A consumer brand that sells hobby robots to families wants a self-balancing remote control toy robot, made for it under contract. It is for children from eight up: a small humanoid on two wheels that stands, drives, dances, boxes and carries things on a tray. The child must be able to give its arms different poses, which they keep. It shows its mode by a coloured light, makes sounds, and notices a hand held before its face. Switched off, it must stand unaided.

The brand supplies the 2.4 GHz remote and a USB charging lead; the robot carries the matching receiver and socket. It is used indoors, falls over often, and is handled without care. The figure should look like a character rather than a vehicle, so its wheels must stay under its shoulders. The price on the shelf leaves little for the factory.

| Need | Target or limit |
|---|---|
| Yearly volume | 100,000 |
| Factory cost, with tray | US$15 at most |
| Height, arms lowered | 245 mm at most |
| Width over the wheels | 120 mm at most |
| Mass, with tray | 500 g at most |
| Load on the tray | 500 g |
| Driving speed | 0.5 m/s |
| Playing time per charge | 0.45 h |
| Battery voltage | 7.4 V, the brand's standard |
| Charging lead | 5 V, plug 3.5 x 1.35 mm |
| Tug or knock on hand, forearm or head | 20 N, no damage |
| Arm forced round by a child | 0.5 N·m, no damage |
| Driven wheel held still | no damage |
| Toppling from standing on to a hard floor | still works |
| Toy safety | EN 71 and EN 62115 |

# The design

**What the wheels must do**

The robot is an inverted pendulum. I take 0.42 kg with its centre 52 mm above the axle, both estimates. Recovering from a 20 degree lean takes 0.42 × 9.81 × 0.052 × sin 20° = 0.073 N·m, or 0.037 N·m per wheel. Driving at 0.5 m/s on 80 mm tyres is 120 rpm.

A brushed 130 motor at 6 V turns at about 12,500 rpm and suits the price. Through 58.6:1 it gives 213 rpm unloaded and about 0.15 N·m stalled. At the 0.03 N·m running load, 213 × (1 − 0.03/0.15) = 170 rpm remain. The 7.4 V pack is pulsed down to 6 V for the motors.

**Fitting two drives between the wheels**

With its cup and lead forks, a motor reaches 28.7 mm behind its gearbox plate. Two motors end to end would put the plates 28.7 mm from the middle and the robot about 131 mm over its hubs, past the limit. So the plates stand 17.5 mm from the middle and the motors pass each other, one ahead of the axle and one behind. Width over the hubs is then 2 × (43.5 + 11) = 109 mm. The two gearboxes are identical, one turned half round, so one set of moulds serves both.

Two gear stages would be cheaper than three. But 58.6:1 in two stages means 9:69 twice. A 69-tooth gear of module 0.5 has a 17 mm radius, and set 19.5 mm from the axle it reaches past the base's inside radius of 35 mm. Three stages, 9:33, 9:35 and 9:37, fit.

At stall the last mesh carries 0.15 / 0.00925 = 16 N on 5.4 mm of face. With a form factor of 0.3 that is 16 / (5.4 × 0.5 × 0.3) = 20 MPa, against about 65 MPa at yield for moulded acetal. The 4 mm steel shaft runs in two bronze bushes 15 mm apart, centre to centre.

An eight-slot disc on the motor shaft gives 8 × 58.6 = 469 slots per turn of the wheel, read by a two-channel light gate.

**A waist that must not rock**

The inertial sensor is on the main board in the torso, but the drives are in the base. Any looseness between them reaches the control loop. A plain screwed flange would depend on its screws. Instead, the torso's floor is wedged between a ridge on the waist and two lips above it, 0.04 mm tight at each face, and the torso's own screws draw it home. Leads pass through the middle of this joint.

The gearboxes fill the base, so pack, main board and speaker go in the torso. The pack sits high, which also slows the fall that the controller must catch.

**Arms that stay where they are put**

Powered shoulders and elbows would raise the count of motors and gear trains from two to six. The cost limit rules that out, so a hand poses the arms and only the wheels are driven.

With 500 g on the tray each hand bears 2.45 N, up to 100 mm from the shoulder: 0.245 N·m. A plain friction joint would creep under a steady load, so shoulders and elbows have 24-tooth detents, 15 degrees a click. The spring has 1.3 mm wire, a 7.1 mm mean diameter and 2.5 active coils, so about 32 N/mm. Squeezed 2.9 mm, it gives about 92 N. On 40 degree flanks at a mean radius of 3.9 mm that holds 0.30 N·m without friction and 0.41 with a coefficient of 0.15. Load, tray and arms need 0.275. Wire of 1.2 mm would press with only 64 N and hold 0.21 without friction. Even with the thicker wire, the margin without friction is thin.

Forced by a child, the teeth should ride over before damage: at about 0.47 N·m greased, and nearer 0.72 if they run dry. At the ends of the elbow's travel the edges of the shells take the force instead.

The shoulder pivot is acetal. A 20 N sideways knock on the fingertips of a straight arm, 100 mm below the axis, bends its hollow 9.6 mm neck: 2,000 N·mm / 84 mm³ = 24 MPa. Sharp corners in its groove may double that and must be rounded. The hands are polypropylene, softer than the ABS shells, and turn against a rubber ring.

**Parking, and carrying the tray**

A kickstand behind the wheels meets the floor when the robot leans back 6 degrees. To balance 500 g held in front, the robot must lean back about 30 degrees, an estimate to be tested. A fixed stand would stop that. This one has two sprung pegs and pulls off by hand.

**Shells for 100,000 a year**

At this volume injection moulding wins for the plastic pieces. Printing or milling would be far too slow and dear. Shells are ABS, mostly 2 to 2.2 mm thick in base and torso, with draft on the skins. They split on planes through the axle, shoulders and arms, so half of most seats lies in each shell and parts are laid in and trapped. Blue pieces are moulded separately and painted. The chest window and eye lens are smoked polycarbonate, because lamps must show through them. Tyres are TPE, stretched over keys on the rim. The output shaft is cold-headed with rolled knurls.

Motors, bushes, pins, pack, speaker, switch, socket and screws are bought.

**Leads that find their own sockets**

Head wires run down the neck, and motor, encoder and switch wires up the waist. None enter the arms. The chest lamp has four cores but a five-way plug, so it cannot enter an encoder's four-way socket. The pack's and speaker's leads have loops long enough to plug in with the torso open. In the head, a black tube round each infrared emitter keeps its light from the receiver that senses a hand.

A 2 A fuse guards the pack. Each motor has a resettable fuse that trips at 0.75 A, below its 0.86 A stall, and the controller stops a driven wheel that gives no count for a second. A hot motor may stall below 0.75 A, so a lower trip must be worked out.

**Order of assembly**

Gearboxes are built aside and laid in the base front; the rear shell closes it with four screws. Chest, head and arms are built as units. Waist, neck and shoulders are laid in the torso front, leads plugged in, and the back closed with four screws. Wheels are drawn on to their knurls by a locking screw. Those four torso screws also give access to the pack.

**Check against the brief**

- Cost: not costed; parts and moulds must be, against US$15. Hand-posed arms, brushed motors, one gearbox used twice and ABS shells serve it.
- Height: met, 220 mm of 245.
- Width over the wheels: met, 109 mm of 120. Wheels under the shoulders: met, 43.5 and 48.3 mm from the middle.
- Mass: met on paper, against 500 g. The budget is 392 g with the tray; my sum of the parts is nearer 440 g. To be weighed.
- Tray load: 500 g isn't shown. The shoulders pass by under a tenth, on estimates, and balancing is to be tested. I expect 300 g to be the comfortable load, which would miss, so a stiffer spring and a tray held nearer must be worked out. The kickstand must be off. Half of a 20 g tray at 100 mm and a 40 g arm at 50 mm, all estimates, add 0.03 N·m to the load's 0.245. To hold this 0.275 N·m without friction, the shoulder springs must press with more than 64 × 0.275 / 0.21 = 84 N, and they press with 92. Dry teeth ride over only above 0.5 × 92 / 64 = 0.72 N·m, which the arms must be tested to bear.
- Speed: 0.5 m/s needs 120 rpm of about 170 available; to be tested.
- Playing time: 0.4 Ah / 0.45 h allows 0.89 A on average. I expect about 0.8 A; to be tested.
- Battery voltage and charging plug: met, 7.4 V and 3.5 x 1.35 mm, taking 5 V.
- 20 N knocks, 0.5 N·m on the arms, toppling and a held wheel: to be tested.
- EN 71: not met yet, because the elbow's slot can pinch a finger. The rest is to be tested.
- EN 62115: to be tested.
- Standing switched off: not shown. Leaning 6 degrees sets the centre 52 × sin 6° = 5.4 mm back, but arms raised ahead bring it 80 × 50 / 420 = 9.5 mm forward. The stand must allow more lean.
- Light, sound, hand sensing and remote control: to be tested; the 2.4 GHz receiver isn't in the model yet and must be added.

Some weak spots stay open. There is no slip clutch, so a blocked wheel loads the teeth until fuse or controller acts. About 1.5 degrees may be lost between wheel and sensor, to be tested. A drop from a table on to one wheel may bend its shaft: at 100 g, 412 N × 9.5 mm / 6.05 mm³ = 650 MPa. A thicker shaft must be worked out.

The elbow's slot lies open ahead of the upper arm, where a child could pinch a finger. That I don't accept: before release it must be covered at every angle, which may cost some of the elbow's travel, and pass a finger-trap check. The upper arm's visor is 9.6 mm wide, in a slot of about 15 mm. Still to be worked out are the width and reach of a visor that closes the slot, the room for it in the forearm, and the travel that is left. The model doesn't have this cover yet.

design.py (build123d, millimetres) builds the pieces and their assembly, and ends with product, the parts list, where each made piece names the folder of its shop programs. Its other words: bodies: what moves as one, the first standing still; joins: how the copies of a body hold; joints: a tree, each at 0 in the pose drawn; stops: copies that meet at the end of a range; couples: gears, screws, belts and cables; followers: pushed along until they touch; rolls: how it runs on the floor; springs: their two ends; cables: drawn only; order: each copy with the way it comes from, and how far; show: about six seconds of the product at work; along: threaded on before the wire is fixed; beside: lies by the product; limbs: a latch, tab or flap that bends as part of its piece; carries: the load of its use; yearly: how many are made in a year; spec: the ratings, loads, sizes and flows of such a product; drives: what moves each axis; tools: tool points with their payload; balances: it walks, flies, swims or balances. Part 1 of 3:

FILE: design.py
"""Self-balancing toy robot: two driven wheels, hand-posed arms, moulded ABS shells."""

import math
from bisect import bisect
from collections import namedtuple
from functools import cache
from itertools import accumulate

from build123d import *


X, Y, Z = Vector(1, 0, 0), Vector(0, 1, 0), Vector(0, 0, 1)
LEFT, RIGHT, FRONT, BACK, TOP, BOTTOM, OUTER, INNER = 1, -1, -1, 1, 1, -1, 1, -1
SIDES = (LEFT, RIGHT)
STANDING = (Align.CENTER, Align.CENTER, Align.MIN)
ADD, CUT, KEEP = Mode.ADD, Mode.SUBTRACT, Mode.INTERSECT

AXLE_Z, TORSO_Z, SHOULDER_Z, HEAD_Z = 40, 88, 151.5, 194
SHOULDER_TURN = {LEFT: -27, RIGHT: 3}
WHEEL_TURN = {LEFT: -7, RIGHT: -7}

# Moulding
WALL, BODY_WALL, THIN, RIB = 2.0, 2.2, 1.5, 1.1
DRAFT, SKIN_DRAFT, SHUT_OFF = 0.6, 1.5, 3
LEAN = math.tan(math.radians(SKIN_DRAFT))
PLAY, GLUE, NIP = 0.15, 0.05, 0.04  # room round a fitted piece, a bond line, and how far a clamped face is drawn into what it grips

# Self-tapping screws and their bosses
Screw = namedtuple("Screw", "d long head high pilot clear well boss")
SMALL = Screw(2.0, 6, 3.8, 1.7, 1.6, 2.3, 4.4, 4.0)
LARGE = Screw(2.6, 10, 4.9, 2.2, 2.1, 2.9, 5.5, 5.2)
BOARD_HOLE, BOARD_CORNER = 2.2, 1.2
SEAT, SPIGOT = 1.5, 1.0  # plastic under a screw's head; how far a boss enters the well that it meets

# Head, about the middle of its level seam. Rows: y, half width, height above and below the seam
HEAD_ROWS = [(-24, 41.2, 18.2, 22.3), (-14, 42.8, 20, 24.8), (-3, 43.2, 21.5, 26.2), (10, 42.2, 21.6, 25.8), (22, 37.6, 19.2, 22.4), (30, 29.6, 14.8, 17), (35.5, 18.2, 8.8, 10), (37.8, 7.6, 3.5, 4), (38.3, 1.6, 0.7, 0.8)]
HEAD_FULL = {TOP: 2.6, BOTTOM: 2.3}
BROW_ACROSS = [(0, 0), (10, 0), (14, 1.2), (22, 2.8), (29, 2.4), (35, 1), (40, 0), (45, 0)]
BROW_ALONG = [(-24, 1.1), (-18, 1), (-10, 0.5), (0, 0), (40, 0)]
DOME_Y, DOME_WIDE, DOME_LONG, DOME_HIGH = 3, 24, 25, 4.3
CROWN = [(7, -13, 0.8), (11.3, 18.5, 0.8)]  # outlines give one side: across, along, corner radius
CROWN_PROUD = 0.3
SEAM_Y, SEAM_BEND, FACE_Y, FACE_BEND = -21.3, 265, -28.5, 330  # seam and face sweep back by x * x / bend
EYE_X, EYE_R, BRIDGE, FACE_LAND = 21.9, 14.9, 10.7, 0.7
ARC_OUTER, ARC_INNER, ARC_GAP, PUPIL_D = 12.4, 7.4, 3.5, 4.2
SENSOR_WINDOW = (15.4, 9.8, 1.5)
CHIN = [(8.3, -17.3, 1), (11.5, -19.7, 0), (17.5, -21.6, 0), (17.5, -28, 0)]
CHIN_PROUD, SURROUND_WALL = 0.55, 3.4  # measured square to the head's length
PLATE_T, LENS_T, LENS_PROUD, FACE_FLOOR = 1.3, 1.2, 0.3, 1.4
SLEEVE_D, SLEEVE_END, SHADE = 7.4, -21, (4, 5, 8)  # round each infrared emitter: the face plate's sleeve, and the black tube in it
EYE_BOARD, EYE_BOARD_Y, EYE_SCREW_X = (70, 19, 1.2), -17.5, 31.5
LEAD_PITCH, LEAD_HOLE, LEAD_FREE = 2.54, 0.9, 3.6  # 3 mm lamp
HOOK_HALF, HOOK_LEG, HOOK_FOOT, HOOK_Y = 5, (6.2, 7.5), 10, (-19.5, -18.1)
HEAD_SCREWS = [(s * x, y, 0) for x, y in ((22, -9), (19, 21)) for s in SIDES]
NECK_D, NECK_Z, NECK_FLOOR = 22, 164.5, 1.8
NECK_KEY, NECK_FLANGE, NECK_GRIP, NECK_SCREW_X, NECK_WAY = (18, 14), (23, 18, 2.4), 2.7, 5.6, (6.4, 9.4)

# Torso, from its underside. Rows: z, half width, depth at the corner and in the middle
TORSO_ROWS = {
    FRONT: [(-3, 23.4, 9, 15.5), (1, 24.2, 12.5, 19.8), (5, 25, 15.3, 23), (11, 26.2, 18, 25.6), (22, 28.4, 20.8, 27.6), (37, 31.6, 22.6, 28.5), (52, 34.3, 22, 28.2), (64, 35.5, 19, 26.8), (80, 35.5, 13.5, 23.4)],
    BACK: [(-3, 23.4, 17.5, 22), (1, 24.2, 18.3, 23.5), (5, 25, 19, 24.7), (11, 26.2, 19.8, 25.8), (22, 28.4, 20.8, 27), (37, 31.6, 21.5, 28), (52, 34.3, 21.8, 28.5), (64, 35.5, 21.6, 28.2), (72, 35.5, 20.6, 26), (80, 35.5, 16.5, 19.5)],
}
TORSO_HIGH, TORSO_BEVEL = 77.5, {FRONT: 2.4, BACK: 3.4}
TORSO_TOP = {FRONT: [(10, 77.2), (17, 73.6), (31, 69.2)], BACK: [(14, 77), (23, 74), (31, 68)]}  # depth, z
PANEL, PANEL_END, PANEL_T, SLIT = [(13.1, 27.3, 0.6), (19, 70.5, 0), (22, 82, 0)], -9.5, 1.05, (23, 1.3)
PANEL_PEGS, PANEL_PEG = [(s * x, z) for x, z in ((10.5, 31), (16.2, 62)) for s in SIDES], (1.4, 1.8)  # across, long
WINDOW, WINDOW_Z, WINDOW_FACE, WINDOW_TILT = [(8, 36.2, 6), (13, 64.6, 4.5)], 50, -29.7, 3.4
WINDOW_BEVEL, WINDOW_FLANGE, WINDOW_T = 1.3, 1.6, 1.8
LEDGE_WIDE, LEDGE_T, GATE_FLAT = 2, 1.4, 0.4  # the ledge behind the window's flange, and the flat that leaves room for its gate
BELLY, BELLY_PROUD = [(9.6, 9.4, 10), (13.4, 26.4, 0)], 1.3
GILLS, GILL, GILL_TILT, GILL_DEEP, GILL_HOLE = [(26, 57), (24.9, 52.8), (24, 48.6)], (7, 1.9), 14, 0.5, (2.8, 1.3)
HUMP_ROOT, HUMP_ROOT_Y = [(14.6, 8.4), (21, 46), (16, 68)], 23
HUMP_FACE, HUMP_Y, HUMP_TILT = [(10.6, 13), (14.5, 49), (12.6, 57.3)], 34, 4.5
HUMP_SHIELD, HUMP_SHIELD_DEEP, HUMP_BLEND = [(6.5, 36.6, 5.5), (8.3, 52.5, 0), (13.5, 60, 0)], 0.6, 1.5
GRILLE_Z, GRILLE_RINGS, GRILLE_HOLE = 24, [(0, 1), (3, 6), (5.9, 12), (8.7, 18)], 1.2
COLLAR_D, COLLAR_X = 17, 37
UPPER_SCREW, LOWER_SCREW, LUG = (24, 72), (17.7, 10), 1.5
SPEAKER, SPEAKER_Y, SPEAKER_OPEN = (23, 4.5, 12), 25.6, 19.4
BATTERY, BATTERY_Z, BATTERY_Y, BATTERY_RIB_X = (45, 22, 13), 41, 20.8, 18.6
STRAP, STRAP_SCREW_X, FOAM, FOAM_FITTED = (58, 10, 1.8), 25.8, (40, 10, 3), 2
MAIN_BOARD, MAIN_TONGUE, MAIN_BOARD_Z, MAIN_BOARD_Y = (47, 40, 1.2), (16, 7), 34.6, -9
MAIN_SCREWS = [(s * 20, z) for z in (-16.5, 5.5) for s in SIDES]
CHEST_BOARD, CHEST_BOARD_Y, CHEST_SCREW_X = (44, 13, 1.2), -19, 18.5

# Sockets on the boards (JST XH for pack and switch, PH for motors and charger, SH for signals)
MAIN_PLUGS = {"right motor": (-14, -16.2), "left motor": (-7, -16.2), "switch": (0, -22.6), "battery": (12, -15.6), "right encoder": (-18.5, -9.6), "left encoder": (-18.5, -2.2), "eyes": (-5, 16.6), "chest": (-14.5, 16.6), "speaker": (20.1, -1)}
EYE_PLUG, CHEST_PLUG, ENCODER_PLUG, SWITCH_PLUGS = (0, -5.6), (10.5, 3.1), (0, -7.2), [(0, -7.6), (0, -14.4)]
CHEST_WAYS = 5  # the last way is empty: it keeps the chest lead out of the encoders' four-way sockets
XH_PITCH, PH_PITCH, SH_PITCH, PLUG_HIGH, WIRE_D, CORE_D, WIRE_BEND = 2.5, 2, 1, 8, 1.2, 0.7, 7
PACK_LOOP, SPEAKER_LOOP_X, SPEAKER_TAG_X = (9, 6.5, 19.5), 14, 8.5  # the loop in the pack's lead: across, from and to

# Base, about the axle
DRUM_R, DRUM_SHIFT, BASE_HALF, BASE_EDGE = 37, 0.6, 34.3, 2.4
KEEL_Z, SKIRT, SKIRT_SLOPE, BILGE_Z = -31.3, (26.3, -24), 0.42, -25
APRON, APRON_SLOPE, CHEEK_SLOPE = (10.5, -35.3, -7.5), 0.545, (0.21, 0.446)
WAIST_HALF, WAIST_DEEP, WAIST_EASE = 21.2, {FRONT: 19.3, BACK: 18.6}, {FRONT: (14, 19), BACK: (9, 11)}
WAIST_TOP = TORSO_Z - AXLE_Z
THROAT, THROAT_FLANGE = (17, 11), (18.7, 12.8, 1.7)  # the waist's hold in the torso, half sizes
LAMP, LAMP_BOW, LAMP_PROUD, LAMP_GROOVE = [(30.6, 23.8), (30.6, 6), (15, 0)], (20.2, 14.6), 0.5, (0.6, 0.35)  # dummy headlamps, unlit
APRON_PANEL, APRON_SUNK = [(17.3, -23.6, 0.4), (9.6, -8.4, 2)], 0.4
REAR_PANEL, REAR_PROUD = [(16.4, -23.8, 1), (18.5, 22.5, 0), (23.5, 31, 0), (23.5, 34.5, 0)], 0.4
REAR_STEP = (16, 27.6, (-25.6, -23.6))  # wide, to the rear, from and to
COLLAR_TIP, COLLAR_LOW, PATCH, PATCH_PROUD = (16.5, 34), 25.8, [(12, 34), (8.2, 41.8)], 0.3
COLLAR_AXIS, COLLAR_R = (-11.5, 21.6), (14.7, 12.6)
BADGE_Z, BADGE, BADGE_RIM = 16.3, (10.2, 6.7), (0.8, 0.4)
STEP_X, STEP_Z, STEP_Y = (18.4, 26), (-23, -19.4), -27.4
BASE_SCREWS = [(s * x, z) for x, z in ((14, 29.2), (12.2, -20.5)) for s in SIDES]
SWITCH_Z, SWITCH_WINDOW, SWITCH_RECESS = 38.6, (12.4, 5.4), [(12, 34, 0), (10, 43, 1)]
SWITCH_BODY, SWITCH_LEVER, SWITCH_TRAVEL, SWITCH_PITCH, SWITCH_HOLE = (12.7, 6.9, 8), (4, 3, 4), 4, 4.7, 1.6
SWITCH_BOARD, SWITCH_TONGUE, SWITCH_BOARD_Y, SWITCH_SCREW_X = (28, 9, 1.2), (13, 14), 7, 10.6
JACK_AT, JACK_WELL = Vector(27, 24.8, -20.3), (8.6, 1.2, 2)  # the charging socket's face, low in the rear skirt beside the kickstand; its well: across, floor, corner
JACK, JACK_BLOCK, JACK_FRONT, JACK_AXIS, JACK_MOUTH, JACK_PIN = (6.4, 11.5, 6.5), 2.5, 10.8, 3.6, (3.9, 8.5), 1.3  # DC barrel socket 3.5 x 1.35 for boards
JACK_TAGS, JACK_TAG, JACK_SLOT = [(0, 0, 0), (0, -5, 0), (3.3, -2.5, 90)], (1.6, 0.3, 3), (2, 0.8)  # pin, sleeve and switch: place and turn
CHARGER_BOARD, CHARGER_END, CHARGER_GUIDE, CHARGER_PADS, CHARGER_HOLE = (9.6, 42, 1.2), 23.5, (0.9, 13), (0, 18), 1  # guides: how far they lap the board, and where they begin
STAND_TOP, STAND_SLOPE, STAND_T = (39.6, 25.6), 0.484, 2.2
STAND = [(14.6, -33.2, 6), (30, 25.6, 0)]
STAND_RIM, STAND_RIBS, STAND_RIB = (2.6, 1.3), [(20.2, 13.3), (17.4, 1.9), (14.6, -9.5), (11.8, -20.9)], (6, 0.8)
STAND_BEAD, STAND_BEND, STAND_PULL = 0.9, 7, 45  # the rim's rounding, the radius in which it runs into the pegs, and the stroke that takes the stand off
PEG, PEG_D, PEG_Y, PEG_BORE, STAND_ARM, STAND_WING = (28, 30.6), 5.6, (9, 27), 2, 3, 5.5
PRONG, PRONG_BEND, BARB, BARB_LEAD, BARB_RETURN = (1.4, 2.2, 7.5), 4, 0.4, 25, 35  # two on each peg, which let go at a pull of about 17 N: thick, wide, long to the catch

# Gearbox, about the axle, z outward from the motor's face
GEARBOX_X, GEAR_ROOM = 17.5, 11
MODULE, PRESSURE, SHIFT, ADDENDUM, DEDENDUM, BACKLASH = 0.5, 20, 0.4, 0.9, 1.2, 0.1
PINION_TEETH, WHEEL_TEETH = 9, (33, 35, 37)  # 58.6 to 1
SPANS = [MODULE * (PINION_TEETH + teeth) / 2 for teeth in WHEEL_TEETH]
MESH_ANGLES = (233, 180, 90)  # from each wheel to the pinion that drives it
SECOND_AT = Vector(SPANS[2], 0).rotate(Axis.Z, MESH_ANGLES[2])
FIRST_AT = SECOND_AT + Vector(SPANS[1], 0).rotate(Axis.Z, MESH_ANGLES[1])
MOTOR_AT = FIRST_AT + Vector(SPANS[0], 0).rotate(Axis.Z, MESH_ANGLES[0])
PINION_Z, FIRST_Z, SECOND_Z, OUTPUT_Z = (2, 5.6), (2.2, 3.8, 6.7), (4.3, 6.4, 12.3), (6.9, 12.3)
PIN_D, PIN_LONG, PIN_SPREAD, PIN_BOSS, END_PLAY = 2, (12, 14), 0.5, 4.2, 0.2  # dowel pins ISO 2338, with the standard's spread of length
PIN_FEET, PIN_VENT, PIN_PAD = [FIRST_AT + Z * 0.5, SECOND_AT + Z * 0.2], 1.2, 0.5
BUSH = (4, 8, 4)  # sintered bush
BUSH_BOSS, BUSH_FLOOR = 11, 1.0
SHAFT_D, SHAFT_Z, SHAFT_END_BREAK, SHAFT_THREAD = 3.95, (-2.3, 29.8), 0.3, (2, 0.4, 6.8)
SHAFT_COLLAR, GEAR_KNURL, WHEEL_KNURL, KNURL_BITE = (6.5, 1.2), 4.08, (3.8, 4.5), 0.09  # straight knurls, drawn plain
CLIP, CLIP_Z = (3.2, 7, 0.6), THIN + END_PLAY  # E-clip DIN 6799: groove, outside, thickness
CASE = [(14, -13.5, 4), (14, 23, 4), (-23.5, 23, 4.5), (-29.2, 13, 3), (-29.2, -5.5, 3), (-20, -13.5, 3)]
CASE_WALL, CASE_TAB = 1.3, (10, 3.6)
CASE_SCREWS = [(-20.6, 19), (-9.6, -9.6), (10, 19)]  # the first two hold the motor cup too
MOTOR, MOTOR_CAP, MOTOR_BOSS, MOTOR_SHAFT, MOTOR_TAB = (20.1, 15.1, 25), 5, (6.1, 1.6), (2, 9), (6.6, 3)  # 130 can
MOTOR_KNURL = 2.06  # over the straight knurl that holds pinion and disc, drawn plain
CUP_WALL, CUP_EAR, LEAD_FORK, LEAD_FORK_X = 1.1, (6.6, 1.8), (1.6, 1, 2.6), 5.1
DISC_D, DISC_Z, DISC_HUB, DISC_SLOTS, DISC_SLOT = 14, (5.8, 7.9, 8.8), 4.4, 8, (5.3, 1.9, 1.5)
ENCODER_BOARD, ENCODER_TONGUE, ENCODER_GAP = (10.8, 13, 1.0), (10.5, 10), 9.5
GATE, GATE_SLOT, GATE_AT = (5.5, 4, 5.7), (3, 4.4), sum(DISC_Z[1:]) / 2 - THIN  # TCUT1600X01

# Wheel, about the middle of its tread, z outward
TRACK, TYRE_D, TYRE_WIDE, RIM_D, FLANGE_D = 87, 80, 10, 74.6, 76.4
STUD, STUD_HIGH, STUD_ROWS, STUD_PITCH, STUDS = 1.7, 0.35, 5, 1.75, 84
DISH = [(38.2, 5.8), (30.6, 7.1), (29.8, 7.1), (29.4, 6.5)]
DISH_Z, DISH_T = 6.5, 1.7
TRIANGLE, TRIANGLE_Z, TRIANGLE_ROUND, TRIANGLE_EASE = (14.3, 9), 11, 4.2, 0.8  # from the middle to the sides
HEX_FLATS, HEX_Z, HEX_BORE, HUB_SEAT = 10.4, 8.4, 6.4, 5.8
HUB_D, HUB_END, SLEEVE = 8, -7.8, (18, 14.6, -8.7)
WHEEL_SCREW_R, WHEEL_SCREW_Z = 28, -3
TYRE_STRETCH, TYRE_KEYS, TYRE_KEY = 0.3, 6, (0.7, 2)

# Arm, about the shoulder axis in the plane of its seam, x outward
ARM_X, SPLAY = 48.3, 14
SHOULDER_ROWS = [(-14.2, 10.9, 9.7, 9.7), (-12.4, 12.4, 12.2, 10.9), (-8.5, 13.3, 13.8, 11.6), (0, 12.8, 12.8, 10.6), (6, 11.2, 10.4, 8.7), (11.4, 7.9, 6.6, 5.6), (14.4, 4, 2.9, 2.4), (15.3, 1, 0.6, 0.5)]  # z, half depth, bulge out and in
SHOULDER_FULL, SHOULDER_SCREW_Z, SHOULDER_PEG = 2.9, -9.2, (10.4, 3.8, 1.7)
UPPER_ROWS = [(-5.4, -9.3, 9.3, 8.2), (-14.2, -9.2, 9.2, 8.1), (-36.5, -6.8, 8, 6.8)]  # z, front, back, half width
UPPER_EASE, KNUCKLE_R, VISOR = 4, 6.6, (13.2, 14.9, 4.8, 42)
ELBOW_Y, ELBOW_Z, FOREARM_DIP, ELBOW_RANGE = 8.3, -35.5, 33, (-42, 44)  # the slot for this range lies open ahead of the upper arm
FOREARM_ROWS = [(-20.4, 3.6, 1.4, 2), (-19, 3.5, -1, 5), (-14, 2.4, -6.4, 8.2), (-5, 0.8, -13.2, 11), (3, 4.2, -17, 12.2), (11, 8.2, -19.4, 12.8), (18, 9, -20, 13), (30, 8.6, -18.8, 12.9), (43, 7.6, -15, 12.3)]  # from the elbow, top, bottom, half width
WRIST_U, WRIST_V = FOREARM_ROWS[-1][0], -3.7
FOREARM_SCREWS, FOREARM_SEAT = [(8.6, -4.4), (33, -4.4)], -7.4
FOREARM_LINE, LINE = [(44, -6), (18, -6.8), (5, -15)], (0.5, 0.35)
ELBOW_BOSS, ELBOW_GAP, CAP_D, CAP_HIGH, CAP_SUNK = (10.4, 12.4), 0.3, 7, 1.7, 0.6
CUFF, CUFF_LONG, CUFF_STEP, HAND_PARTING = (24.4, 22.4), (3, 4.8), 1.3, 2
PALM, PALM_HALF = [(4, 9.4), (8.4, 8.8), (9.8, 6), (8, 3.4), (8, -2), (11.5, -5.2), (18.5, -4), (23.8, 0.6), (26.4, -2.6), (20.5, -8.2), (11, -10), (4, -9.6)], 10
FINGER, FINGER_HALF = [(12, -5.4), (18.3, -3.5), (25.6, 2.8), (28.4, -0.8), (20.7, -8.6), (12, -10.1)], 3.5
KNUCKLE_U, KNUCKLE_V = 11.3, (-9.6, -5)  # the line across the back of the hand
THUMB, THUMB_X = [(7, 8.6), (12.6, 10.2), (17, 7.2), (15.2, 4), (12.2, 5.8), (7, 4.4)], (0.2, 7.2)
WRIST_PEG, WRIST_RING, WRIST_SQUEEZE, WRIST_COLLAR, PALM_POCKET = 7.9, (8, 1.5), 0.3, (12, 2.6), (15.6, 14, 5.6)  # O-ring 8 x 1.5
WRIST_KEY = (7.2, 4.4, 1)  # across, flats, high: the collar turns with the hand, and can't undo its screw

# Click joints of shoulders and elbows
CLICKS, CLICK_D, CLICK_BORE, CLICK_HIGH, CLICK_LIFT = 24, 10, 5.5, 0.55, 0.9
RING_T, RING_TAB, TAB_SUNK, FORK = 3, (5.2, 12.2), 0.75, (10, 11.3)  # the ring's tab lies in a fork, between these radii
SPRING_WIRE, SPRING_D, SPRING_COILS, SPRING_FREE, SPRING_FITTED = 1.3, 8.4, 2.5, 10.6, 7.7
STEM_D, STEM_KEY, SPRING_CAP, FORK_PLAY = 5.05, (4, 3.2), (9.6, 7.6, 1.4), 0.1  # the cap's key: across the flats, long; the cap: flange, hub, thick
SHOULDER_CLICK_X, PIVOT_GROOVE, PIVOT_D, PIVOT_NECK, PIVOT_BORE = 31, (33.5, 37.2), 11.5, 9.6, (4.1, 5.6)
FOOT, FOOT_T, FOOT_WALL, FOOT_RIB_Y = [(7.2, -17.5, 1), (7.6, -14.2, 0), (7.7, -5.4, 0), (7.7, 1.5, 1), (4, 6.9, 1)], 7.2, 1.8, 5.8  # an I in section
ELBOW_CLICK_X, ELBOW_PIN_END, ELBOW_SEAT, ELBOW_TAB_ANGLE, UPPER_PEG = -5.5, 7.6, 9.4, 52, Vector(0, -3, -21)

# Tray, from the underside and rear edge of its handles. The hands take it with both arms one click (12 degrees) forward of hanging
TRAY, TRAY_NOSE, TRAY_Z, TRAY_WALL = [(56, 3, 3), (56, -32, 20), (47, -53, 4)], (-61, 150), (12, 20), 1.8  # the skirt's foot
TRAY_RIDGE, TRAY_DISH, TRAY_SLOTS, TRAY_SLOT = 2.4, (2.4, 5), [(-22, 26), (0, 7), (22, 26)], (-22, 2.5)  # dish: deep, wide; slots: middle, long; their row and width
HANDLE, HANDLE_X, HANDLE_BEND, HANDLE_LIP = (28, 3.2), 71, 6, (1.5, 0.8)  # long, thick; the lip hooks behind the thumb
TRAY_BESIDE, TRAY_TURN = (-90, 135, 0), 110


# ---------------------------------------------------------------- features


def rounds(points, way, d, length, draft=0.0, mode=ADD):
    """Round posts or holes from each point along way; they widen by the draft."""
    with Locations(*[Plane(Vector(p), z_dir=way).location for p in points]):
        if draft:
            Cone(d / 2, d / 2 + length * math.tan(math.radians(draft)), length, align=STANDING, mode=mode)
        else:
            Cylinder(d / 2, length, align=STANDING, mode=mode)


def block(x, y, z, pull="y", draft=DRAFT):
    """A rib or pocket between these bounds; along the pull they are (tip, root), and it widens toward the root."""
    spans, k = [x, y, z], "xyz".index(pull)
    (a0, a1), (b0, b1) = (sorted(spans[(k + i) % 3]) for i in (1, 2))
    ends = []
    for at in spans[k]:
        g = abs(at - spans[k][0]) * math.tan(math.radians(draft))
        corners = [(at, a0 - g, b0 - g), (at, a1 + g, b0 - g), (at, a1 + g, b1 + g), (at, a0 - g, b1 + g)]
        ends.append(Wire.make_polygon([c[-k:] + c[:-k] for c in corners]))
    return Solid.make_loft(ends, ruled=True)


def about(middle, size):
    return middle - size / 2, middle + size / 2


def pilots(points, way, screw, depth):
    """Pilot holes with a lead-in; a long boss is cored on below its screw."""
    rounds(points, way, screw.pilot, depth, -DRAFT, CUT)
    rounds(points, way, screw.d + 0.1, 0.5, -30, CUT)


def well_posts(points, way, screw, length):
    """In a shell's room: the posts that hold its screw wells, from where they meet the other shell's bosses."""
    rounds(points, -way, screw.well + 2 * RIB, length, DRAFT, CUT)


def wells(points, way, screw, depth, spigot=SPIGOT):
    """Wells for screws that go in along way, with a skirt that centres the other shell's boss."""
    if spigot:
        rounds(points, way, screw.well + 2 * RIB, spigot)
        rounds(points, way, screw.boss + 0.3, spigot, mode=CUT)
    rounds([Vector(p) + way for p in points], -way, screw.clear, SEAT + 2, mode=CUT)
    rounds([Vector(p) - way * SEAT for p in points], -way, screw.well, depth, DRAFT, CUT)


def rounded(wide, high, radius):
    with BuildSketch() as sketch:
        RectangleRounded(wide, high, radius)
    return sketch.sketch


def flatted(d, flats):
    """A round section with two flats, toward x."""
    with BuildSketch() as sketch:
        Circle(d / 2)
        Rectangle(flats, 2 * d, mode=KEEP)
    return sketch.sketch


def outline(corners, both=True, grow=0.0):
    """A sketch through corners (x, y, radius); both: they are one side of it."""
    corners = [*corners, *[(-c[0], *c[1:]) for c in corners[::-1] if both]]
    with BuildSketch() as sketch:
        Polygon(*[c[:2] for c in corners], align=None)
        if grow:
            offset(amount=grow, kind=Kind.INTERSECTION)
        for x, y, r in (c for c in corners if len(c) > 2 and c[2] and c[2] + grow > 0.1):
            fillet(sketch.vertices().sort_by_distance((x, y, 0))[0], r + grow)
    return sketch.sketch


def layer(sketch, plane, deep, over=None, under=None):
    """What the sketch covers between two skins."""
    with BuildPart() as cut:
        extrude(plane * sketch, deep, dir=plane.z_dir)
        if over:
            add(over, mode=KEEP)
        if under:
            add(under, mode=CUT)
    return cut.part


def handed(part, hand):
    with BuildPart() as piece:
        add(part if hand == LEFT else part.mirror(Plane.YZ))
    return piece.part


# ---------------------------------------------------------------- sculpted skins


def curve(rows, at):
    """The sizes at any station, on smooth curves through the rows that never overshoot them."""
    k = min(max(bisect([r[0] for r in rows], at) - 1, 0), len(rows) - 2)

    def slope(i, j):
        p, q = ((rows[n + 1][j] - rows[n][j]) / (rows[n + 1][0] - rows[n][0]) for n in (max(i - 1, 0), min(i, len(rows) - 2)))
        return 2 * p * q / (p + q) if p * q > 0 else 0

    h = rows[k + 1][0] - rows[k][0]
    t = (at - rows[k][0]) / h
    return [(1 + 2 * t) * (1 - t) ** 2 * rows[k][j] + t * (1 - t) ** 2 * h * slope(k, j) + t * t * (3 - 2 * t) * rows[k + 1][j] + t * t * (t - 1) * h * slope(k + 1, j) for j in range(1, len(rows[0]))]


def even(rows, count):
    """Rows at even steps along the skin: a loft through uneven sections bulges."""
    run = [0, *accumulate(math.hypot(b[0] - a[0], max(abs(v - u) for u, v in zip(a[1:], b[1:]))) for a, b in zip(rows, rows[1:]))]
    return [curve([(s, *r) for s, r in zip(run, rows)], run[-1] * k / (count - 1)) for k in range(count)]


def spaced(points, count):
    run = [0, *accumulate((b - a).length for a, b in zip(points, points[1:]))]
    spots = [(bisect(run, s := run[-1] * k / (count - 1)) - 1, s) for k in range(1, count - 1)]
    return [points[0], *(points[i] + (points[i + 1] - points[i]) * ((s - run[i]) / (run[i + 1] - run[i])) for i, s in spots), points[-1]]


def fair(points):
    return Edge.make_spline(points, parameters=list(range(len(points))))


def closed(points):
    return Wire([fair(points), Edge.make_line(points[-1], points[0])])


def arch(half, high, full, count):
    """Points (across, up) of half a rounded section, with its draft; full 2 is an ellipse, 4 nearly square."""
    turns = [k * math.pi / 300 for k in range(301)]
    rise = [math.sin(t) ** (2 / full) if 0 < k < 300 else 0 for k, t in enumerate(turns)]
    return spaced([Vector((half - 2 * LEAN * high * r) * math.copysign(abs(math.cos(t)) ** (2 / full), math.cos(t)), high * r) for t, r in zip(turns, rise)], count)


def eased(corners):
    """A closed section through corners (point, ease); each is blended over its ease, one length or (before, after)."""
    edges, ends = [], []
    for k, (p, ease) in enumerate(corners):
        a, b = ease if isinstance(ease, tuple) else (ease, ease)
        p, before, after = Vector(p), Vector(corners[k - 1][0]), Vector(corners[(k + 1) % len(corners)][0])
        ends.append((p + (before - p).normalized() * a, p, p + (after - p).normalized() * b))
    for k, (a, p, b) in enumerate(ends):
        if (a - p).length:
            edges.append(Edge.make_bezier(a, p, b))
        edges.append(Edge.make_line(b, ends[(k + 1) % len(ends)][0]))
    return Wire(edges)


def head_relief(x, y):
    """Brows and dome, above the plain oval of the head."""
    dome = max(1 - (x / DOME_WIDE) ** 2 - ((y - DOME_Y) / DOME_LONG) ** 2, 0)
    return curve(BROW_ACROSS, abs(x))[0] * curve(BROW_ALONG, y)[0] + DOME_HIGH * dome ** 1.15


@cache
def head_half(side, wall=0.0):
    """The head above or below its seam; with a wall, the room in it, which reaches past the seam."""
    wide, high, long = max(r[1] for r in HEAD_ROWS), max(r[2 + (side < 0)] for r in HEAD_ROWS), HEAD_ROWS[-1][0]
    past, sections = 0.5 * bool(wall), []
    for y, half, top, bottom in even(HEAD_ROWS, 20):
        points = arch(half * (1 - wall / wide), (top if side == TOP else bottom) * (1 - wall / high) + past, HEAD_FULL[side], 31 if side == TOP else 17)
        sections.append(closed([Vector(p.X, y * (1 - wall / long * (y > 0)), side * (p.Y - past + head_relief(p.X, y) * (side > 0 < p.Y))) for p in points]))
    return Solid.make_loft(sections)


def swept(front, back, reach=48):
    """What lies between two upright faces (y, bend) that sweep back toward the sides."""
    with BuildPart() as slab:
        with BuildSketch():
            with BuildLine():
                arcs = [ThreePointArc((-reach, y + reach ** 2 / bend), (0, y), (reach, y + reach ** 2 / bend)) for y, bend in (front, back)]
                for end in (0, 1):
                    Line(arcs[0] @ end, arcs[1] @ end)
            make_face()
        extrude(amount=reach, both=True)
    return slab.part


def face_slab(a, b):
    """Between two depths behind the face."""
    return swept((FACE_Y + a, FACE_BEND), (FACE_Y + b, FACE_BEND))


def seam_point(turn):
    """A point of the seam between the face surround and the head shells."""
    side, y = TOP if turn >= 0 else BOTTOM, SEAM_Y
    for _ in range(6):
        half, top, bottom = curve(HEAD_ROWS, y)
        high, rise = top if side == TOP else bottom, abs(math.sin(turn)) ** (2 / HEAD_FULL[side])
        x = (half - 2 * LEAN * high * rise) * abs(math.cos(turn)) ** (2 / HEAD_FULL[side])
        y = SEAM_Y + x * x / SEAM_BEND
    return Vector(x, y, side * high * rise + head_relief(x, y) * (side > 0 < rise))


@cache
def surround_body(wall=0.0):
    """The bulging cone from the seam to the rim of the face plate, run out past both."""
    ring = [seam_point(math.radians(k / 2)) for k in range(180, -181, -1)]
    rim, bridge = EYE_R + FACE_LAND, BRIDGE + FACE_LAND
    corner = math.pi - math.asin(bridge / rim)
    cheek = spaced([p for p in ring if p.X >= EYE_X + rim * math.cos(corner)], 15)
    eye = [(EYE_X + rim * math.cos(a := corner * (1 - k / 7)), rim * math.sin(a)) for k in range(15)]

    def point(back, front, y):
        t = (y - back.Y) / (FACE_Y + front[0] ** 2 / FACE_BEND - back.Y)
        t -= 0.35 * t * (1 - t)
        p = Vector(back.X + (front[0] - back.X) * t, y, back.Z + (front[1] - back.Z) * t)
        return p - Vector(max(p.X - EYE_X, 0), 0, p.Z).normalized() * wall

    sections = []
    for k in range(5):
        top, *left, bottom = [point(*pair, FACE_Y - 0.5 + 4 * k) for pair in [(ring[0], (0, bridge)), *zip(cheek, eye), (ring[-1], (0, -bridge))]]
        right = [Vector(-p.X, p.Y, p.Z) for p in left]
        sections.append(Wire([fair([right[0], top, left[0]]), fair(left), fair([left[-1], bottom, right[-1]]), fair(right[::-1])]))
    return Solid.make_loft(sections)


@cache
def torso_half(side, wall=0.0):
    """The torso before or behind its seam, less a wall."""
    sections = []
    for z, half, corner, middle in even(TORSO_ROWS[side], 12):
        half, corner, middle, bevel = half - wall, corner - wall * 1.05, middle - wall * 1.05, TORSO_BEVEL[side] - wall * 0.4
        edge, bow = half - corner * LEAN, side * (middle + (middle - corner) / 3)
        left = [Vector(half, -side * bool(wall), z), Vector(edge, side * (corner - 1.3 * bevel), z), Vector(edge - bevel, side * corner, z)]
        right = [Vector(-p.X, p.Y, p.Z) for p in left]
        line = [*right[::-1], *left]
        sections.append(Wire([Edge.make_bezier(left[2], (edge / 2, bow, z), (-edge / 2, bow, z), right[2]), *(Edge.make_line(a, b) for a, b in zip(line, line[1:]))]))
    *slope, last = [(side * y, z - wall * (1.15 if k else 1)) for k, (y, z) in enumerate(TORSO_TOP[side])]
    profile = [((-2 * side, wall - 2 * LEAN), 0), ((-2 * side, TORSO_HIGH - wall), 0), *((p, 3) for p in slope), (last, 0), ((last[0], wall + abs(last[0]) * LEAN), 0)]
    with BuildPart() as half:
        add(Solid.make_loft(sections))
        extrude(Face(eased([((0, *p), ease) for p, ease in profile])), 45, both=True, mode=KEEP)
    return half.part


def hump(wall=0.0):
    """The speaker's housing on the back."""
    face = Plane((0, HUMP_Y - wall, 0), x_dir=X, z_dir=(-Y).rotate(Axis.X, -HUMP_TILT))
    root = Plane.XZ.offset(-HUMP_ROOT_Y + wall)
    return Solid.make_loft([(plane * outline(corners, grow=-wall * k)).face().outer_wire() for plane, corners, k in ((root, HUMP_ROOT, 0.8), (face, HUMP_FACE, 0.85))], ruled=True)


def drum(wall=0.0, side=FRONT):
    return Solid.make_cylinder(DRUM_R - wall, 80, Plane((-40, -side * DRUM_SHIFT, 0), z_dir=X, x_dir=-side * Y))


def waist(side, wall=0.0):
    half, deep, ease = WAIST_HALF - wall, WAIST_DEEP[side] - wall, tuple(e - wall * 0.6 for e in WAIST_EASE[side])
    corners = [((half, -side * 2), 0), ((half - deep * LEAN, side * deep), ease), ((deep * LEAN - half, side * deep), ease[::-1]), ((-half, -side * 2), 0)]
    with BuildPart() as column:
        extrude(Face(eased([((*p, DRUM_R / 2), e) for p, e in corners])), DRUM_R, dir=Z)
        split(bisect_by=Plane((0, 0, WAIST_TOP + NIP - wall), z_dir=(0, side * math.tan(math.radians(DRAFT)), 1)), keep=Keep.BOTTOM)
    return column.part


@cache
def base_half(side, wall=0.0):
    """The drum and waist before or behind their seam, less a wall."""
    flats = [((0, 0, KEEL_Z), (0, side * 2 * LEAN, -1)), *(((s * BASE_HALF, 0, BILGE_Z), (s / 2, side * 2 * LEAN, -1)) for s in SIDES)]
    if side == BACK:
        flats += [((0, *SKIRT), (0, 1, -SKIRT_SLOPE))]
    else:
        flats += [(APRON, (0, -1, -APRON_SLOPE)), *(((s * APRON[0], *APRON[1:]), (s * CHEEK_SLOPE[0], -1, -CHEEK_SLOPE[1])) for s in SIDES)]
    with BuildPart() as half:
        add(drum(wall, side))
        for s in SIDES:
            split(bisect_by=Plane((s * (BASE_HALF - wall), 0, 0), z_dir=(s, side * LEAN * 0.7, 0)), keep=Keep.BOTTOM)
        fillet(half.edges().filter_by(GeomType.ELLIPSE), BASE_EDGE - wall * 0.8)
        for point, normal in flats:
            split(bisect_by=Plane(point, z_dir=normal).offset(-wall), keep=Keep.BOTTOM)
        add(waist(side, wall * 1.1))
        split(bisect_by=Plane((0, -side * bool(wall), 0), z_dir=side * Y))
    return half.part


@cache
def shoulder_half(side, wall=0.0):
    past, sections = 0.5 * bool(wall), []
    for z, half, outer, inner in even(SHOULDER_ROWS, 14):
        points = arch(half * (1 - wall / 13), (outer if side == OUTER else inner) * (1 - wall / 12) + past, SHOULDER_FULL, 15)
        sections.append(closed([Vector(side * (p.Y - past), p.X, z * (1 - wall / 14.5) + p.Y * LEAN) for p in points]))
    return Solid.make_loft(sections)


def upper_half(side, wall=0.0, rows=UPPER_ROWS):
    past, ease = -side * bool(wall), UPPER_EASE - wall * 0.6
    sections = []
    for z, front, back, half in rows:
        front, back, half = front + wall, back - wall, half - wall
        corners = [(past, front, 0), (side * half, front + half * LEAN, ease), (side * half, back - half * LEAN, ease), (past, back, 0)]
        rise = LEAN / 2 * ((z == rows[-1][0]) - (z == rows[0][0]))
        sections.append(eased([((x, y, z + rise * side * x + wall * (z in (rows[0][0], rows[-1][0]))), e) for x, y, e in corners]))
    return Solid.make_loft(sections, ruled=True)


@cache
def forearm_half(side, wall=0.0):
    """The forearm about its elbow, with the wrist toward -y, less a wall."""
    rows, past, sections = FOREARM_ROWS, -side * 0.5 * bool(wall), []
    if wall:
        stations = [rows[0][0] + 3.4 * wall, *(r[0] for r in rows[1:-1] if r[0] > rows[0][0] + 3.4 * wall + 1), WRIST_U - wall]
        rows = [(u, *(size - way * wall * math.hypot(1, (b - a) / 0.2) for size, way, a, b in zip(curve(rows, u), (1, -1, 1), curve(rows, u - 0.1), curve(rows, u + 0.1)))) for u in stations]
    for u, top, bottom, half in even(rows, 16):
        tall, rake = top - bottom, LEAN / 2 * (u - rows[0][0]) / (rows[-1][0] - rows[0][0])
        corners = [(past, top, 0), (side * half, top - half * 0.06, (half * 0.38, tall * 0.2)), (side * half * 0.97, bottom + half * 0.05, (tall * 0.42, half * 0.75)), (past, bottom, 0)]
        sections.append(eased([((x, -u + rake * side * x, z), ease) for x, z, ease in corners]))
    return Solid.make_loft(sections)


# ---------------------------------------------------------------- head

FACE_PLANE = Plane.XZ.offset(-SEAM_Y - 12)  # behind the face; sketches on it are extruded forward
EYES = [(s * EYE_X, 0) for s in SIDES]
EYE_SCREWS = [(s * EYE_SCREW_X, EYE_BOARD_Y, 0) for s in SIDES]
NECK_SCREWS = [(s * NECK_SCREW_X, 0, NECK_Z - HEAD_Z) for s in SIDES]


def hook_rib(side):
    """In a head shell's room: the rib that drops in front of the face surround's hook."""
    y = (HOOK_Y[0] - 0.1 - RIB, HOOK_Y[0] - 0.1)
    add(block(about(0, 2 * HOOK_HALF + 5), y, (side * HOOK_LEG[0], side * 28), "z"), mode=CUT)
    add(block(about(0, 2 * HOOK_HALF + 2 * PLAY), (y[0] - 1, y[1] + 1), (side * (HOOK_LEG[1] + PLAY), side * HOOK_LEG[0] / 2), "z"))


def head_shell(side, room):
    with BuildPart() as shell:
        add(head_half(side))
        add(room, mode=CUT)
        add(swept((SEAM_Y, SEAM_BEND), (45, SEAM_BEND)), mode=KEEP)
    return shell.part


def make_head_top():
    with BuildPart() as room:
        add(head_half(TOP, WALL + 0.1))
        rounds([Vector(p) - Z for p in HEAD_SCREWS], Z, SMALL.boss, 30, DRAFT, CUT)
        hook_rib(TOP)
    with BuildPart() as shell:
        add(head_shell(TOP, room.part))
        pilots(HEAD_SCREWS, Z, SMALL, 15)
        add(layer(outline(CROWN), Plane.XY.offset(10), 20, head_half(TOP, -CROWN_PROUD), head_half(TOP, WALL / 2)))
    return shell.part


def make_head_bottom():
    neck = Vector(0, 0, NECK_Z - HEAD_Z)
    with BuildPart() as room:
        add(head_half(BOTTOM, WALL))
        rounds([neck + Z * NECK_FLOOR], Z, NECK_D - 2 * NECK_FLOOR, 10, DRAFT)
        well_posts([Vector(p) + Z for p in HEAD_SCREWS], Z, SMALL, 30)
        rounds([Vector(p) + Z * 7 for p in NECK_SCREWS], -Z, SMALL.boss, 7, DRAFT, CUT)
        hook_rib(BOTTOM)
    with BuildPart() as shell:
        add(head_half(BOTTOM))
        rounds([neck], Z, NECK_D, 7, DRAFT)
        add(room.part, mode=CUT)
        add(swept((SEAM_Y, SEAM_BEND), (45, SEAM_BEND)), mode=KEEP)
        wells(HEAD_SCREWS, Z, SMALL, 26)
        pilots(NECK_SCREWS, Z, SMALL, 5.8)
        extrude(Pos(neck) * rounded(*NECK_WAY, 2), 2 * NECK_FLOOR, mode=CUT)
    return shell.part


def make_neck_flange():
    """Screwed under the neck; its key lies in the torso's top wall."""
    with BuildPart() as flange:
        extrude(rounded(*NECK_KEY, 1.5), -NECK_GRIP)
        extrude(Plane.XY.offset(-NECK_GRIP) * rounded(*NECK_FLANGE[:2], 1.5), -NECK_FLANGE[2])
        extrude(Plane.XY.offset(-SEAT) * rounded(NECK_KEY[0] - 2 * RIB, NECK_KEY[1] - 2 * WALL, 3), NECK_GRIP + NECK_FLANGE[2], dir=-Z, taper=-DRAFT, mode=CUT)
        extrude(rounded(*NECK_WAY, 2), -SEAT, mode=CUT)
        rounds([(x, y, 0) for x, y, _ in NECK_SCREWS], -Z, SMALL.clear, SEAT, mode=CUT)
    return flange.part


def goggles(grow=0.0):
    with BuildSketch() as sketch:
        with Locations(*EYES):
            Circle(EYE_R + grow)
        Rectangle(2 * EYE_X, 2 * (BRIDGE + grow))
        fillet(sketch.vertices().filter_by(lambda v: abs(v.X) < EYE_X and abs(v.Y) > 1), 2 - grow)
    return sketch.sketch


def eye_lights(grow=0.0):
    """The four arcs and the sensor window."""
    with BuildSketch() as sketch:
        with Locations(*EYES):
            Circle(ARC_OUTER + grow)
            Circle(ARC_INNER - grow, mode=CUT)
        Rectangle(4 * EYE_X, 2 * (ARC_GAP - grow), mode=CUT)
        fillet(sketch.vertices(), 0.8 + grow)
        RectangleRounded(SENSOR_WINDOW[0] + 2 * grow, SENSOR_WINDOW[1] + 2 * grow, SENSOR_WINDOW[2] + grow)
    return sketch.sketch


def hook_windows():
    return [block(about(0, 2 * HOOK_HALF + 0.2), (HOOK_Y[0], FACE_Y), (s * HOOK_LEG[1], s * (HOOK_FOOT + 0.1))) for s in (TOP, BOTTOM)]


def make_face_surround():
    recess = PLATE_T + LENS_T + 2 * GLUE
    with BuildPart() as room:
        add(surround_body(SURROUND_WALL))
        add(face_slab(recess + FACE_FLOOR, 20), mode=KEEP)
    with BuildSketch() as windows:
        with Locations(*EYES):
            Circle(ARC_OUTER - 0.2)
        with Locations(*[(s * (EYE_SCREW_X + 1), 0) for s in SIDES]):
            Rectangle(10, 2 * ARC_GAP + 0.6, mode=CUT)
        RectangleRounded(SENSOR_WINDOW[0] - 2, SENSOR_WINDOW[1] - 1, 1)
    with BuildPart() as surround:
        add(surround_body())
        add(layer(outline(CHIN), FACE_PLANE, 20, surround_body(-CHIN_PROUD)))
        add(swept((FACE_Y, FACE_BEND), (SEAM_Y, SEAM_BEND)), mode=KEEP)
        add(room.part, mode=CUT)
        rounds(EYE_SCREWS, -Y, SMALL.boss + 0.4 + 2 * RIB, EYE_BOARD_Y - FACE_Y - 4.5, DRAFT)
        for s in (TOP, BOTTOM):
            add(block(about(0, 2 * HOOK_HALF), (HOOK_Y[1], FACE_Y + recess + 0.5), (s * HOOK_LEG[0], s * HOOK_LEG[1])))
            add(block(about(0, 2 * HOOK_HALF), HOOK_Y[::-1], (s * HOOK_LEG[0], s * HOOK_FOOT)))
        add(layer(goggles(0.1), FACE_PLANE, 20, face_slab(-1, recess)), mode=CUT)
        extrude(FACE_PLANE * windows.sketch, 20, dir=-Y, mode=CUT)
        rounds(EYE_SCREWS, -Y, SMALL.boss + 0.4, 10, DRAFT, CUT)
        add(hook_windows(), mode=CUT)
    return surround.part


def make_face_plate():
    with BuildPart() as plate:
        extrude(FACE_PLANE * goggles(), 20, dir=-Y)
        add(face_slab(0, PLATE_T), mode=KEEP)
        rounds(EYE_SCREWS, -Y, SMALL.boss, 10, DRAFT)
        rounds([(x, SLEEVE_END, z) for x, z in EYES], -Y, SLEEVE_D, 7, DRAFT)
        add(face_slab(0, 20), mode=KEEP)
        extrude(FACE_PLANE * eye_lights(0.1), 20, dir=-Y, mode=CUT)
        rounds([(x, SLEEVE_END, z) for x, z in EYES], -Y, PUPIL_D + 0.1, 10, -DRAFT, CUT)
        rounds([(x, EYE_BOARD_Y - SHADE[2], z) for x, z in EYES], Y, SHADE[1] + 0.1, SHADE[2], DRAFT, CUT)
        rounds([(x, SLEEVE_END, z) for x, z in EYES], -Y, SHADE[1] + 0.8, 0.6, -30, CUT)
        pilots(EYE_SCREWS, -Y, SMALL, 6)
    return plate.part

def make_eye_lens():
    with BuildPart() as lens:
        add(layer(goggles(-0.3), FACE_PLANE, 20, face_slab(PLATE_T + GLUE, PLATE_T + GLUE + LENS_T)))
        add(layer(eye_lights(), FACE_PLANE, 20, face_slab(-LENS_PROUD, PLATE_T + 0.5)))
        rounds(EYE_SCREWS, -Y, SMALL.boss + 0.6, 12, mode=CUT)
        rounds([(x, SLEEVE_END, z) for x, z in EYES], -Y, SLEEVE_D + 0.6, 10, mode=CUT)
    return lens.part


# ---------------------------------------------------------------- torso

CHEST = Plane.XZ.offset(5)  # sketches on it are extruded forward through the chest
WINDOW_PLANE = Plane((0, WINDOW_FACE, WINDOW_Z), x_dir=X, z_dir=(-Y).rotate(Axis.X, -WINDOW_TILT))
PIVOT_Z = SHOULDER_Z - TORSO_Z
UPPER_SCREWS = [(s * UPPER_SCREW[0], 0, UPPER_SCREW[1]) for s in SIDES]
LOWER_SCREWS = [(s * LOWER_SCREW[0], 0, LOWER_SCREW[1]) for s in SIDES]
MAIN_POSTS = [(x, MAIN_BOARD_Y, MAIN_BOARD_Z + z) for x, z in MAIN_SCREWS]
CHEST_POSTS = [(s * CHEST_SCREW_X, CHEST_BOARD_Y, WINDOW_Z) for s in SIDES]
STRAP_Y = BATTERY_Y - BATTERY[2] - FOAM_FITTED
STRAP_POSTS = [(s * STRAP_SCREW_X, STRAP_Y, BATTERY_Z) for s in SIDES]
SHOULDER_SPRING_X = SHOULDER_CLICK_X - RING_T - SPRING_FITTED
TAB_TURN = SHOULDER_TURN[RIGHT] % (360 / CLICKS)


def torso_ribs(side):
    """In a torso half's room: the neck's pad, a cradle for each shoulder pivot, and a fork for the tab of its detent ring."""
    y, r, cradle_x = (-side, side * 32), PIVOT_D / 2 + PLAY, SHOULDER_CLICK_X + 0.2
    add(block(about(0, NECK_FLANGE[0] + 3), y, (NECK_Z - TORSO_Z - NECK_GRIP + 0.1, TORSO_HIGH + 5)), mode=CUT)
    for s in SIDES:
        add([block((s * cradle_x, s * 40), y, (PIVOT_Z + k * r, PIVOT_Z + k * (r + RIB))) for k in (TOP, BOTTOM)], mode=CUT)
        add(block((s * cradle_x, s * 40), (side * r, side * 32), about(PIVOT_Z, RIB)), mode=CUT)
        add(block((s * (SHOULDER_CLICK_X - 0.5), s * PIVOT_GROOVE[0]), (side * (r - 0.05), -side * 0.8), about(PIVOT_Z, 2 * r - 0.1), draft=0))
        tab_y = sum(FORK) / 2 * math.tan(math.radians(TAB_TURN))
        add(block((s * (SHOULDER_CLICK_X - RING_T - CLICK_LIFT), s * 40), (tab_y + side * (RING_TAB[0] / 2 + FORK_PLAY), side * 32), [PIVOT_Z - radius for radius in FORK]), mode=CUT)


def torso_seats(side):
    """The seats of neck, waist and shoulders, half in each shell."""
    with BuildPart() as seats:
        neck = NECK_Z - TORSO_Z
        rounds([(0, 0, neck)], Z, NECK_D + 0.4, 4)
        add(block(about(0, NECK_KEY[0] + 0.2), (side * (NECK_KEY[1] / 2 + 0.1), -side * 2), (neck - NECK_GRIP - 1, neck + 1)))
        add(block(about(0, 2 * THROAT[0] + 0.1), (side * (THROAT[1] + PLAY), -side * 2), (-0.5, BODY_WALL + 1), draft=SHUT_OFF))
        for s in SIDES:
            rounds([(s * (SHOULDER_CLICK_X + 1), 0, PIVOT_Z)], s * X, PIVOT_NECK + 0.25, 8)
    return seats.part


def collars(side):
    with BuildPart() as pair:
        for s in SIDES:
            with Locations(Plane((s * COLLAR_X, 0, PIVOT_Z), z_dir=-s * X).location):
                Cone(COLLAR_D / 2 - 0.8, COLLAR_D / 2 + 0.8, 4.5, align=STANDING)
        add(block(about(0, 2 * COLLAR_X - 0.3), (side * COLLAR_D / 1.6, 0), about(PIVOT_Z, 2 * COLLAR_D)), mode=KEEP)
    return pair.part


def panel_layer(grow, over, under):
    return layer(outline(PANEL, grow=grow), Plane.XZ.offset(-PANEL_END - grow), 25, over, under)


def panel_pegs(d, over=None, under=None):
    with BuildSketch() as pegs:
        with Locations(*PANEL_PEGS):
            Circle(d / 2)
    return layer(pegs.sketch, CHEST, 30, over, under)


def make_torso_front():
    """The window lies in a pocket, on a ledge, and the chest panel shuts it in."""
    seat = BODY_WALL + 0.1 + GLUE
    with BuildPart() as room:
        add(torso_half(FRONT, BODY_WALL))
        add(layer(outline(WINDOW, grow=WINDOW_FLANGE + PLAY + RIB), CHEST, 30, under=torso_half(FRONT, seat + LEDGE_T)), mode=CUT)
        torso_ribs(FRONT)
        rounds([Vector(p) + Y * 0.7 for p in UPPER_SCREWS], -Y, LARGE.well + 2 * RIB + 0.4, SPIGOT + 0.9)  # room for the back's skirts
        rounds([Vector(p) + Y for p in UPPER_SCREWS + LOWER_SCREWS], -Y, LARGE.boss, 32, DRAFT, CUT)
        add([block(about(x, LARGE.boss - 1.2), (-SPIGOT - 0.3, -32), (z, TORSO_HIGH + 2)) for x, _, z in UPPER_SCREWS], mode=CUT)  # ties them to the roof
        rounds(MAIN_POSTS + CHEST_POSTS, -Y, SMALL.boss, 22, DRAFT, CUT)
    with BuildPart() as belly:
        extrude(Plane.XZ.offset(21) * outline(BELLY, grow=2.4), 10, dir=-Y, taper=20)
        add(torso_half(FRONT, -BELLY_PROUD), mode=KEEP)
    with BuildSketch() as gills:
        with Locations(*[Location((s * x, z), s * GILL_TILT) for x, z in GILLS for s in SIDES]):
            RectangleRounded(*GILL, 0.4)
    with BuildPart() as shell:
        add([torso_half(FRONT), belly.part, collars(FRONT)])
        add(room.part, mode=CUT)
        add(panel_layer(PLAY, None, torso_half(FRONT, PANEL_T + 2 * GLUE)), mode=CUT)
        add(panel_pegs(PANEL_PEG[0] + 0.15, under=torso_half(FRONT, BODY_WALL + LEDGE_T + 1)), mode=CUT)
        add(layer(outline(WINDOW, grow=WINDOW_FLANGE + PLAY), CHEST, 30, under=torso_half(FRONT, seat)), mode=CUT)
        extrude(Plane.XZ.offset(20) * outline(WINDOW, grow=WINDOW_FLANGE - LEDGE_WIDE), 12, dir=-Y, mode=CUT)
        add(layer(gills.sketch, CHEST, 30, under=torso_half(FRONT, GILL_DEEP)), mode=CUT)
        extrude(Plane.XZ.offset(19) * Location(GILLS[-1], GILL_TILT) * rounded(*GILL_HOLE, 0.3), 10, dir=-Y, mode=CUT)
        add(block(about(0, SLIT[0]), (-35, -20), (PANEL[0][1] - SLIT[1], PANEL[0][1] + 0.1), draft=0), mode=CUT)
        add(torso_seats(FRONT), mode=CUT)
        pilots(UPPER_SCREWS, -Y, LARGE, 16)
        pilots(LOWER_SCREWS, -Y, LARGE, 18)
        pilots(MAIN_POSTS, -Y, SMALL, 11)
        pilots(CHEST_POSTS, -Y, SMALL, 5.4)
    return shell.part


def make_chest_panel():
    with BuildPart() as panel:
        add(panel_layer(0, torso_half(FRONT, -0.05), torso_half(FRONT, PANEL_T)))
        add(panel_pegs(PANEL_PEG[0], torso_half(FRONT, PANEL_T / 2), torso_half(FRONT, PANEL_T + PANEL_PEG[1])))
        extrude(CHEST * outline(WINDOW, grow=0.1), 30, dir=-Y, mode=CUT)
        rounds([(0, 0, TORSO_HIGH - 8)], Z, NECK_D + 0.6, 10, mode=CUT)
    return panel.part


def make_chest_window():
    with BuildPart() as window:
        extrude(Plane.XZ.offset(22) * outline(WINDOW), 12, dir=-Y)
        split(bisect_by=WINDOW_PLANE, keep=Keep.BOTTOM)
        chamfer(window.faces().sort_by(Axis.Y)[0].edges(), WINDOW_BEVEL)
        add(layer(outline(WINDOW, grow=WINDOW_FLANGE), CHEST, 30, torso_half(FRONT, PANEL_T + GLUE)))
        add(torso_half(FRONT, BODY_WALL + 0.1), mode=CUT)
        split(bisect_by=Plane.XY.offset(WINDOW[0][1] - WINDOW_FLANGE + GATE_FLAT))
        with BuildPart(mode=CUT):
            extrude(Plane.XZ.offset(22) * outline(WINDOW, grow=-WINDOW_T), 12, dir=-Y)
            split(bisect_by=WINDOW_PLANE.offset(-WINDOW_T), keep=Keep.BOTTOM)
    return window.part


def make_torso_back():
    speaker = Vector(0, SPEAKER_Y, GRILLE_Z)
    hump_face = Plane((0, HUMP_Y, 0), x_dir=X, z_dir=(-Y).rotate(Axis.X, -HUMP_TILT))
    with BuildPart() as room:
        add([torso_half(BACK, BODY_WALL), hump(WALL)])
        torso_ribs(BACK)
        well_posts([Vector(p) - Y for p in UPPER_SCREWS], -Y, LARGE, 32)
        well_posts([Vector(p) + Y * LUG for p in LOWER_SCREWS], -Y, LARGE, 32)
        rounds(STRAP_POSTS, Y, SMALL.boss, 22, DRAFT, CUT)
        for s in SIDES:  # the battery's cradle
            rib, deep = about(s * BATTERY_RIB_X, RIB), BATTERY_Y - BATTERY[2] * 0.6
            add(block(rib, (BATTERY_Y, 40), about(BATTERY_Z, BATTERY[1] + 1)), mode=CUT)
            add([block(rib, (deep, 40), (BATTERY_Z + k * (BATTERY[1] / 2 + 0.3), BATTERY_Z + k * (BATTERY[1] / 2 + 2.6))) for k in (TOP, BOTTOM)], mode=CUT)
            add(block((s * (BATTERY[0] / 2 + 0.3), s * STRAP_SCREW_X), (deep, 40), about(BATTERY_Z, RIB)), mode=CUT)
        rounds([speaker - Y * 2], Y, SPEAKER[0] + 0.3 + 2 * RIB, 14, DRAFT, CUT)
        rounds([speaker], -Y, SPEAKER[0] + 0.2, 3, 2)
        with BuildPart():  # the chamber behind the grille
            rounds([speaker - Y], Y, SPEAKER_OPEN + 1.2, 14, -1)
            add(hump(WALL), mode=KEEP)
    with BuildPart() as housing:
        add(hump())
        fillet(housing.edges().filter_by(lambda e: e.center().Y > HUMP_ROOT_Y + 1), HUMP_BLEND)
        extrude(hump_face.offset(HUMP_SHIELD_DEEP) * outline(HUMP_SHIELD, grow=-0.5), 2 * HUMP_SHIELD_DEEP, dir=-hump_face.z_dir, taper=-40, mode=CUT)
    with BuildPart() as shell:
        add([torso_half(BACK), housing.part, collars(BACK)])
        add(room.part, mode=CUT)
        add(torso_seats(BACK), mode=CUT)
        wells(UPPER_SCREWS, -Y, LARGE, 30)
        wells([Vector(p) + Y * LUG for p in LOWER_SCREWS], -Y, LARGE, 30, 0)
        pilots(STRAP_POSTS, Y, SMALL, 13)
        rounds([speaker + Y + (X * r).rotate(Axis.Y, 360 * k / n) for r, n in GRILLE_RINGS for k in range(n)], Y, GRILLE_HOLE - 0.15, 14, DRAFT, CUT)
    return shell.part


def make_battery_strap():
    with BuildPart() as strap:
        extrude(rounded(*STRAP[:2], 3), STRAP[2])
        for s in (1, -1):  # stiffening rims
            add(block(about(0, BATTERY[0]), about(s * (STRAP[1] / 2 - 0.8), RIB), (STRAP[2] + 1.6, 1), "z"))
        rounds([(x, 0, 0) for x, _, _ in STRAP_POSTS], Z, SMALL.clear + 0.1, STRAP[2], mode=CUT)
    return strap.part


def make_foam_pad():
    """At its free thickness; the strap squeezes it by a third."""
    with BuildPart() as pad:
        Box(*FOAM, align=STANDING)
    return pad.part


# ---------------------------------------------------------------- base

BASE_POSTS = [(x, 0, z) for x, z in BASE_SCREWS]
SWITCH_POSTS = [(s * SWITCH_SCREW_X, SWITCH_BOARD_Y, SWITCH_Z) for s in SIDES]
SOCKETS = [(s * PEG[0], PEG_Y[0], PEG[1]) for s in SIDES]
CASE_LOW, CASE_HIGH = min(c[1] for c in CASE), max(c[1] for c in CASE)
CATCH_Y, PRONG_X = PEG_Y[0] - PRONG[2], PEG_BORE / 2 + PRONG[0]
NOSE = Plane.XZ.offset(8)  # sketches on it are extruded forward through the drum
CHARGER_X = (JACK_AT.X - JACK_AXIS - CHARGER_BOARD[2], JACK_AT.X - JACK_AXIS)  # the board's two faces
CHARGER_SLOT = about(sum(CHARGER_X) / 2, CHARGER_BOARD[2] + 2 * PLAY)


def base_ribs(side):
    """In a base half's room: notched shelves for the gearboxes' tabs."""
    y = (-side, side * 40)
    for s in SIDES:
        for k, z in ((TOP, CASE_HIGH + 0.4), (BOTTOM, CASE_LOW - 0.4)):
            add(block((s * (GEARBOX_X - 1.9), s * 40), y, (z, z + k * RIB)), mode=CUT)
            add(block((s * (GEARBOX_X - 0.1), s * (GEARBOX_X + THIN + 0.1)), (side * (CASE_TAB[0] / 2 + 0.1), -side * 0.9), (z - k, z + k * (RIB + 0.5)), draft=0))


def base_seats():
    """The seats of the gearboxes' bosses, half in each shell."""
    with BuildPart() as seats:
        for s in SIDES:
            rounds([(s * (BASE_HALF - 4), 0, 0)], s * X, BUSH_BOSS + 0.2, 6)
    return seats.part
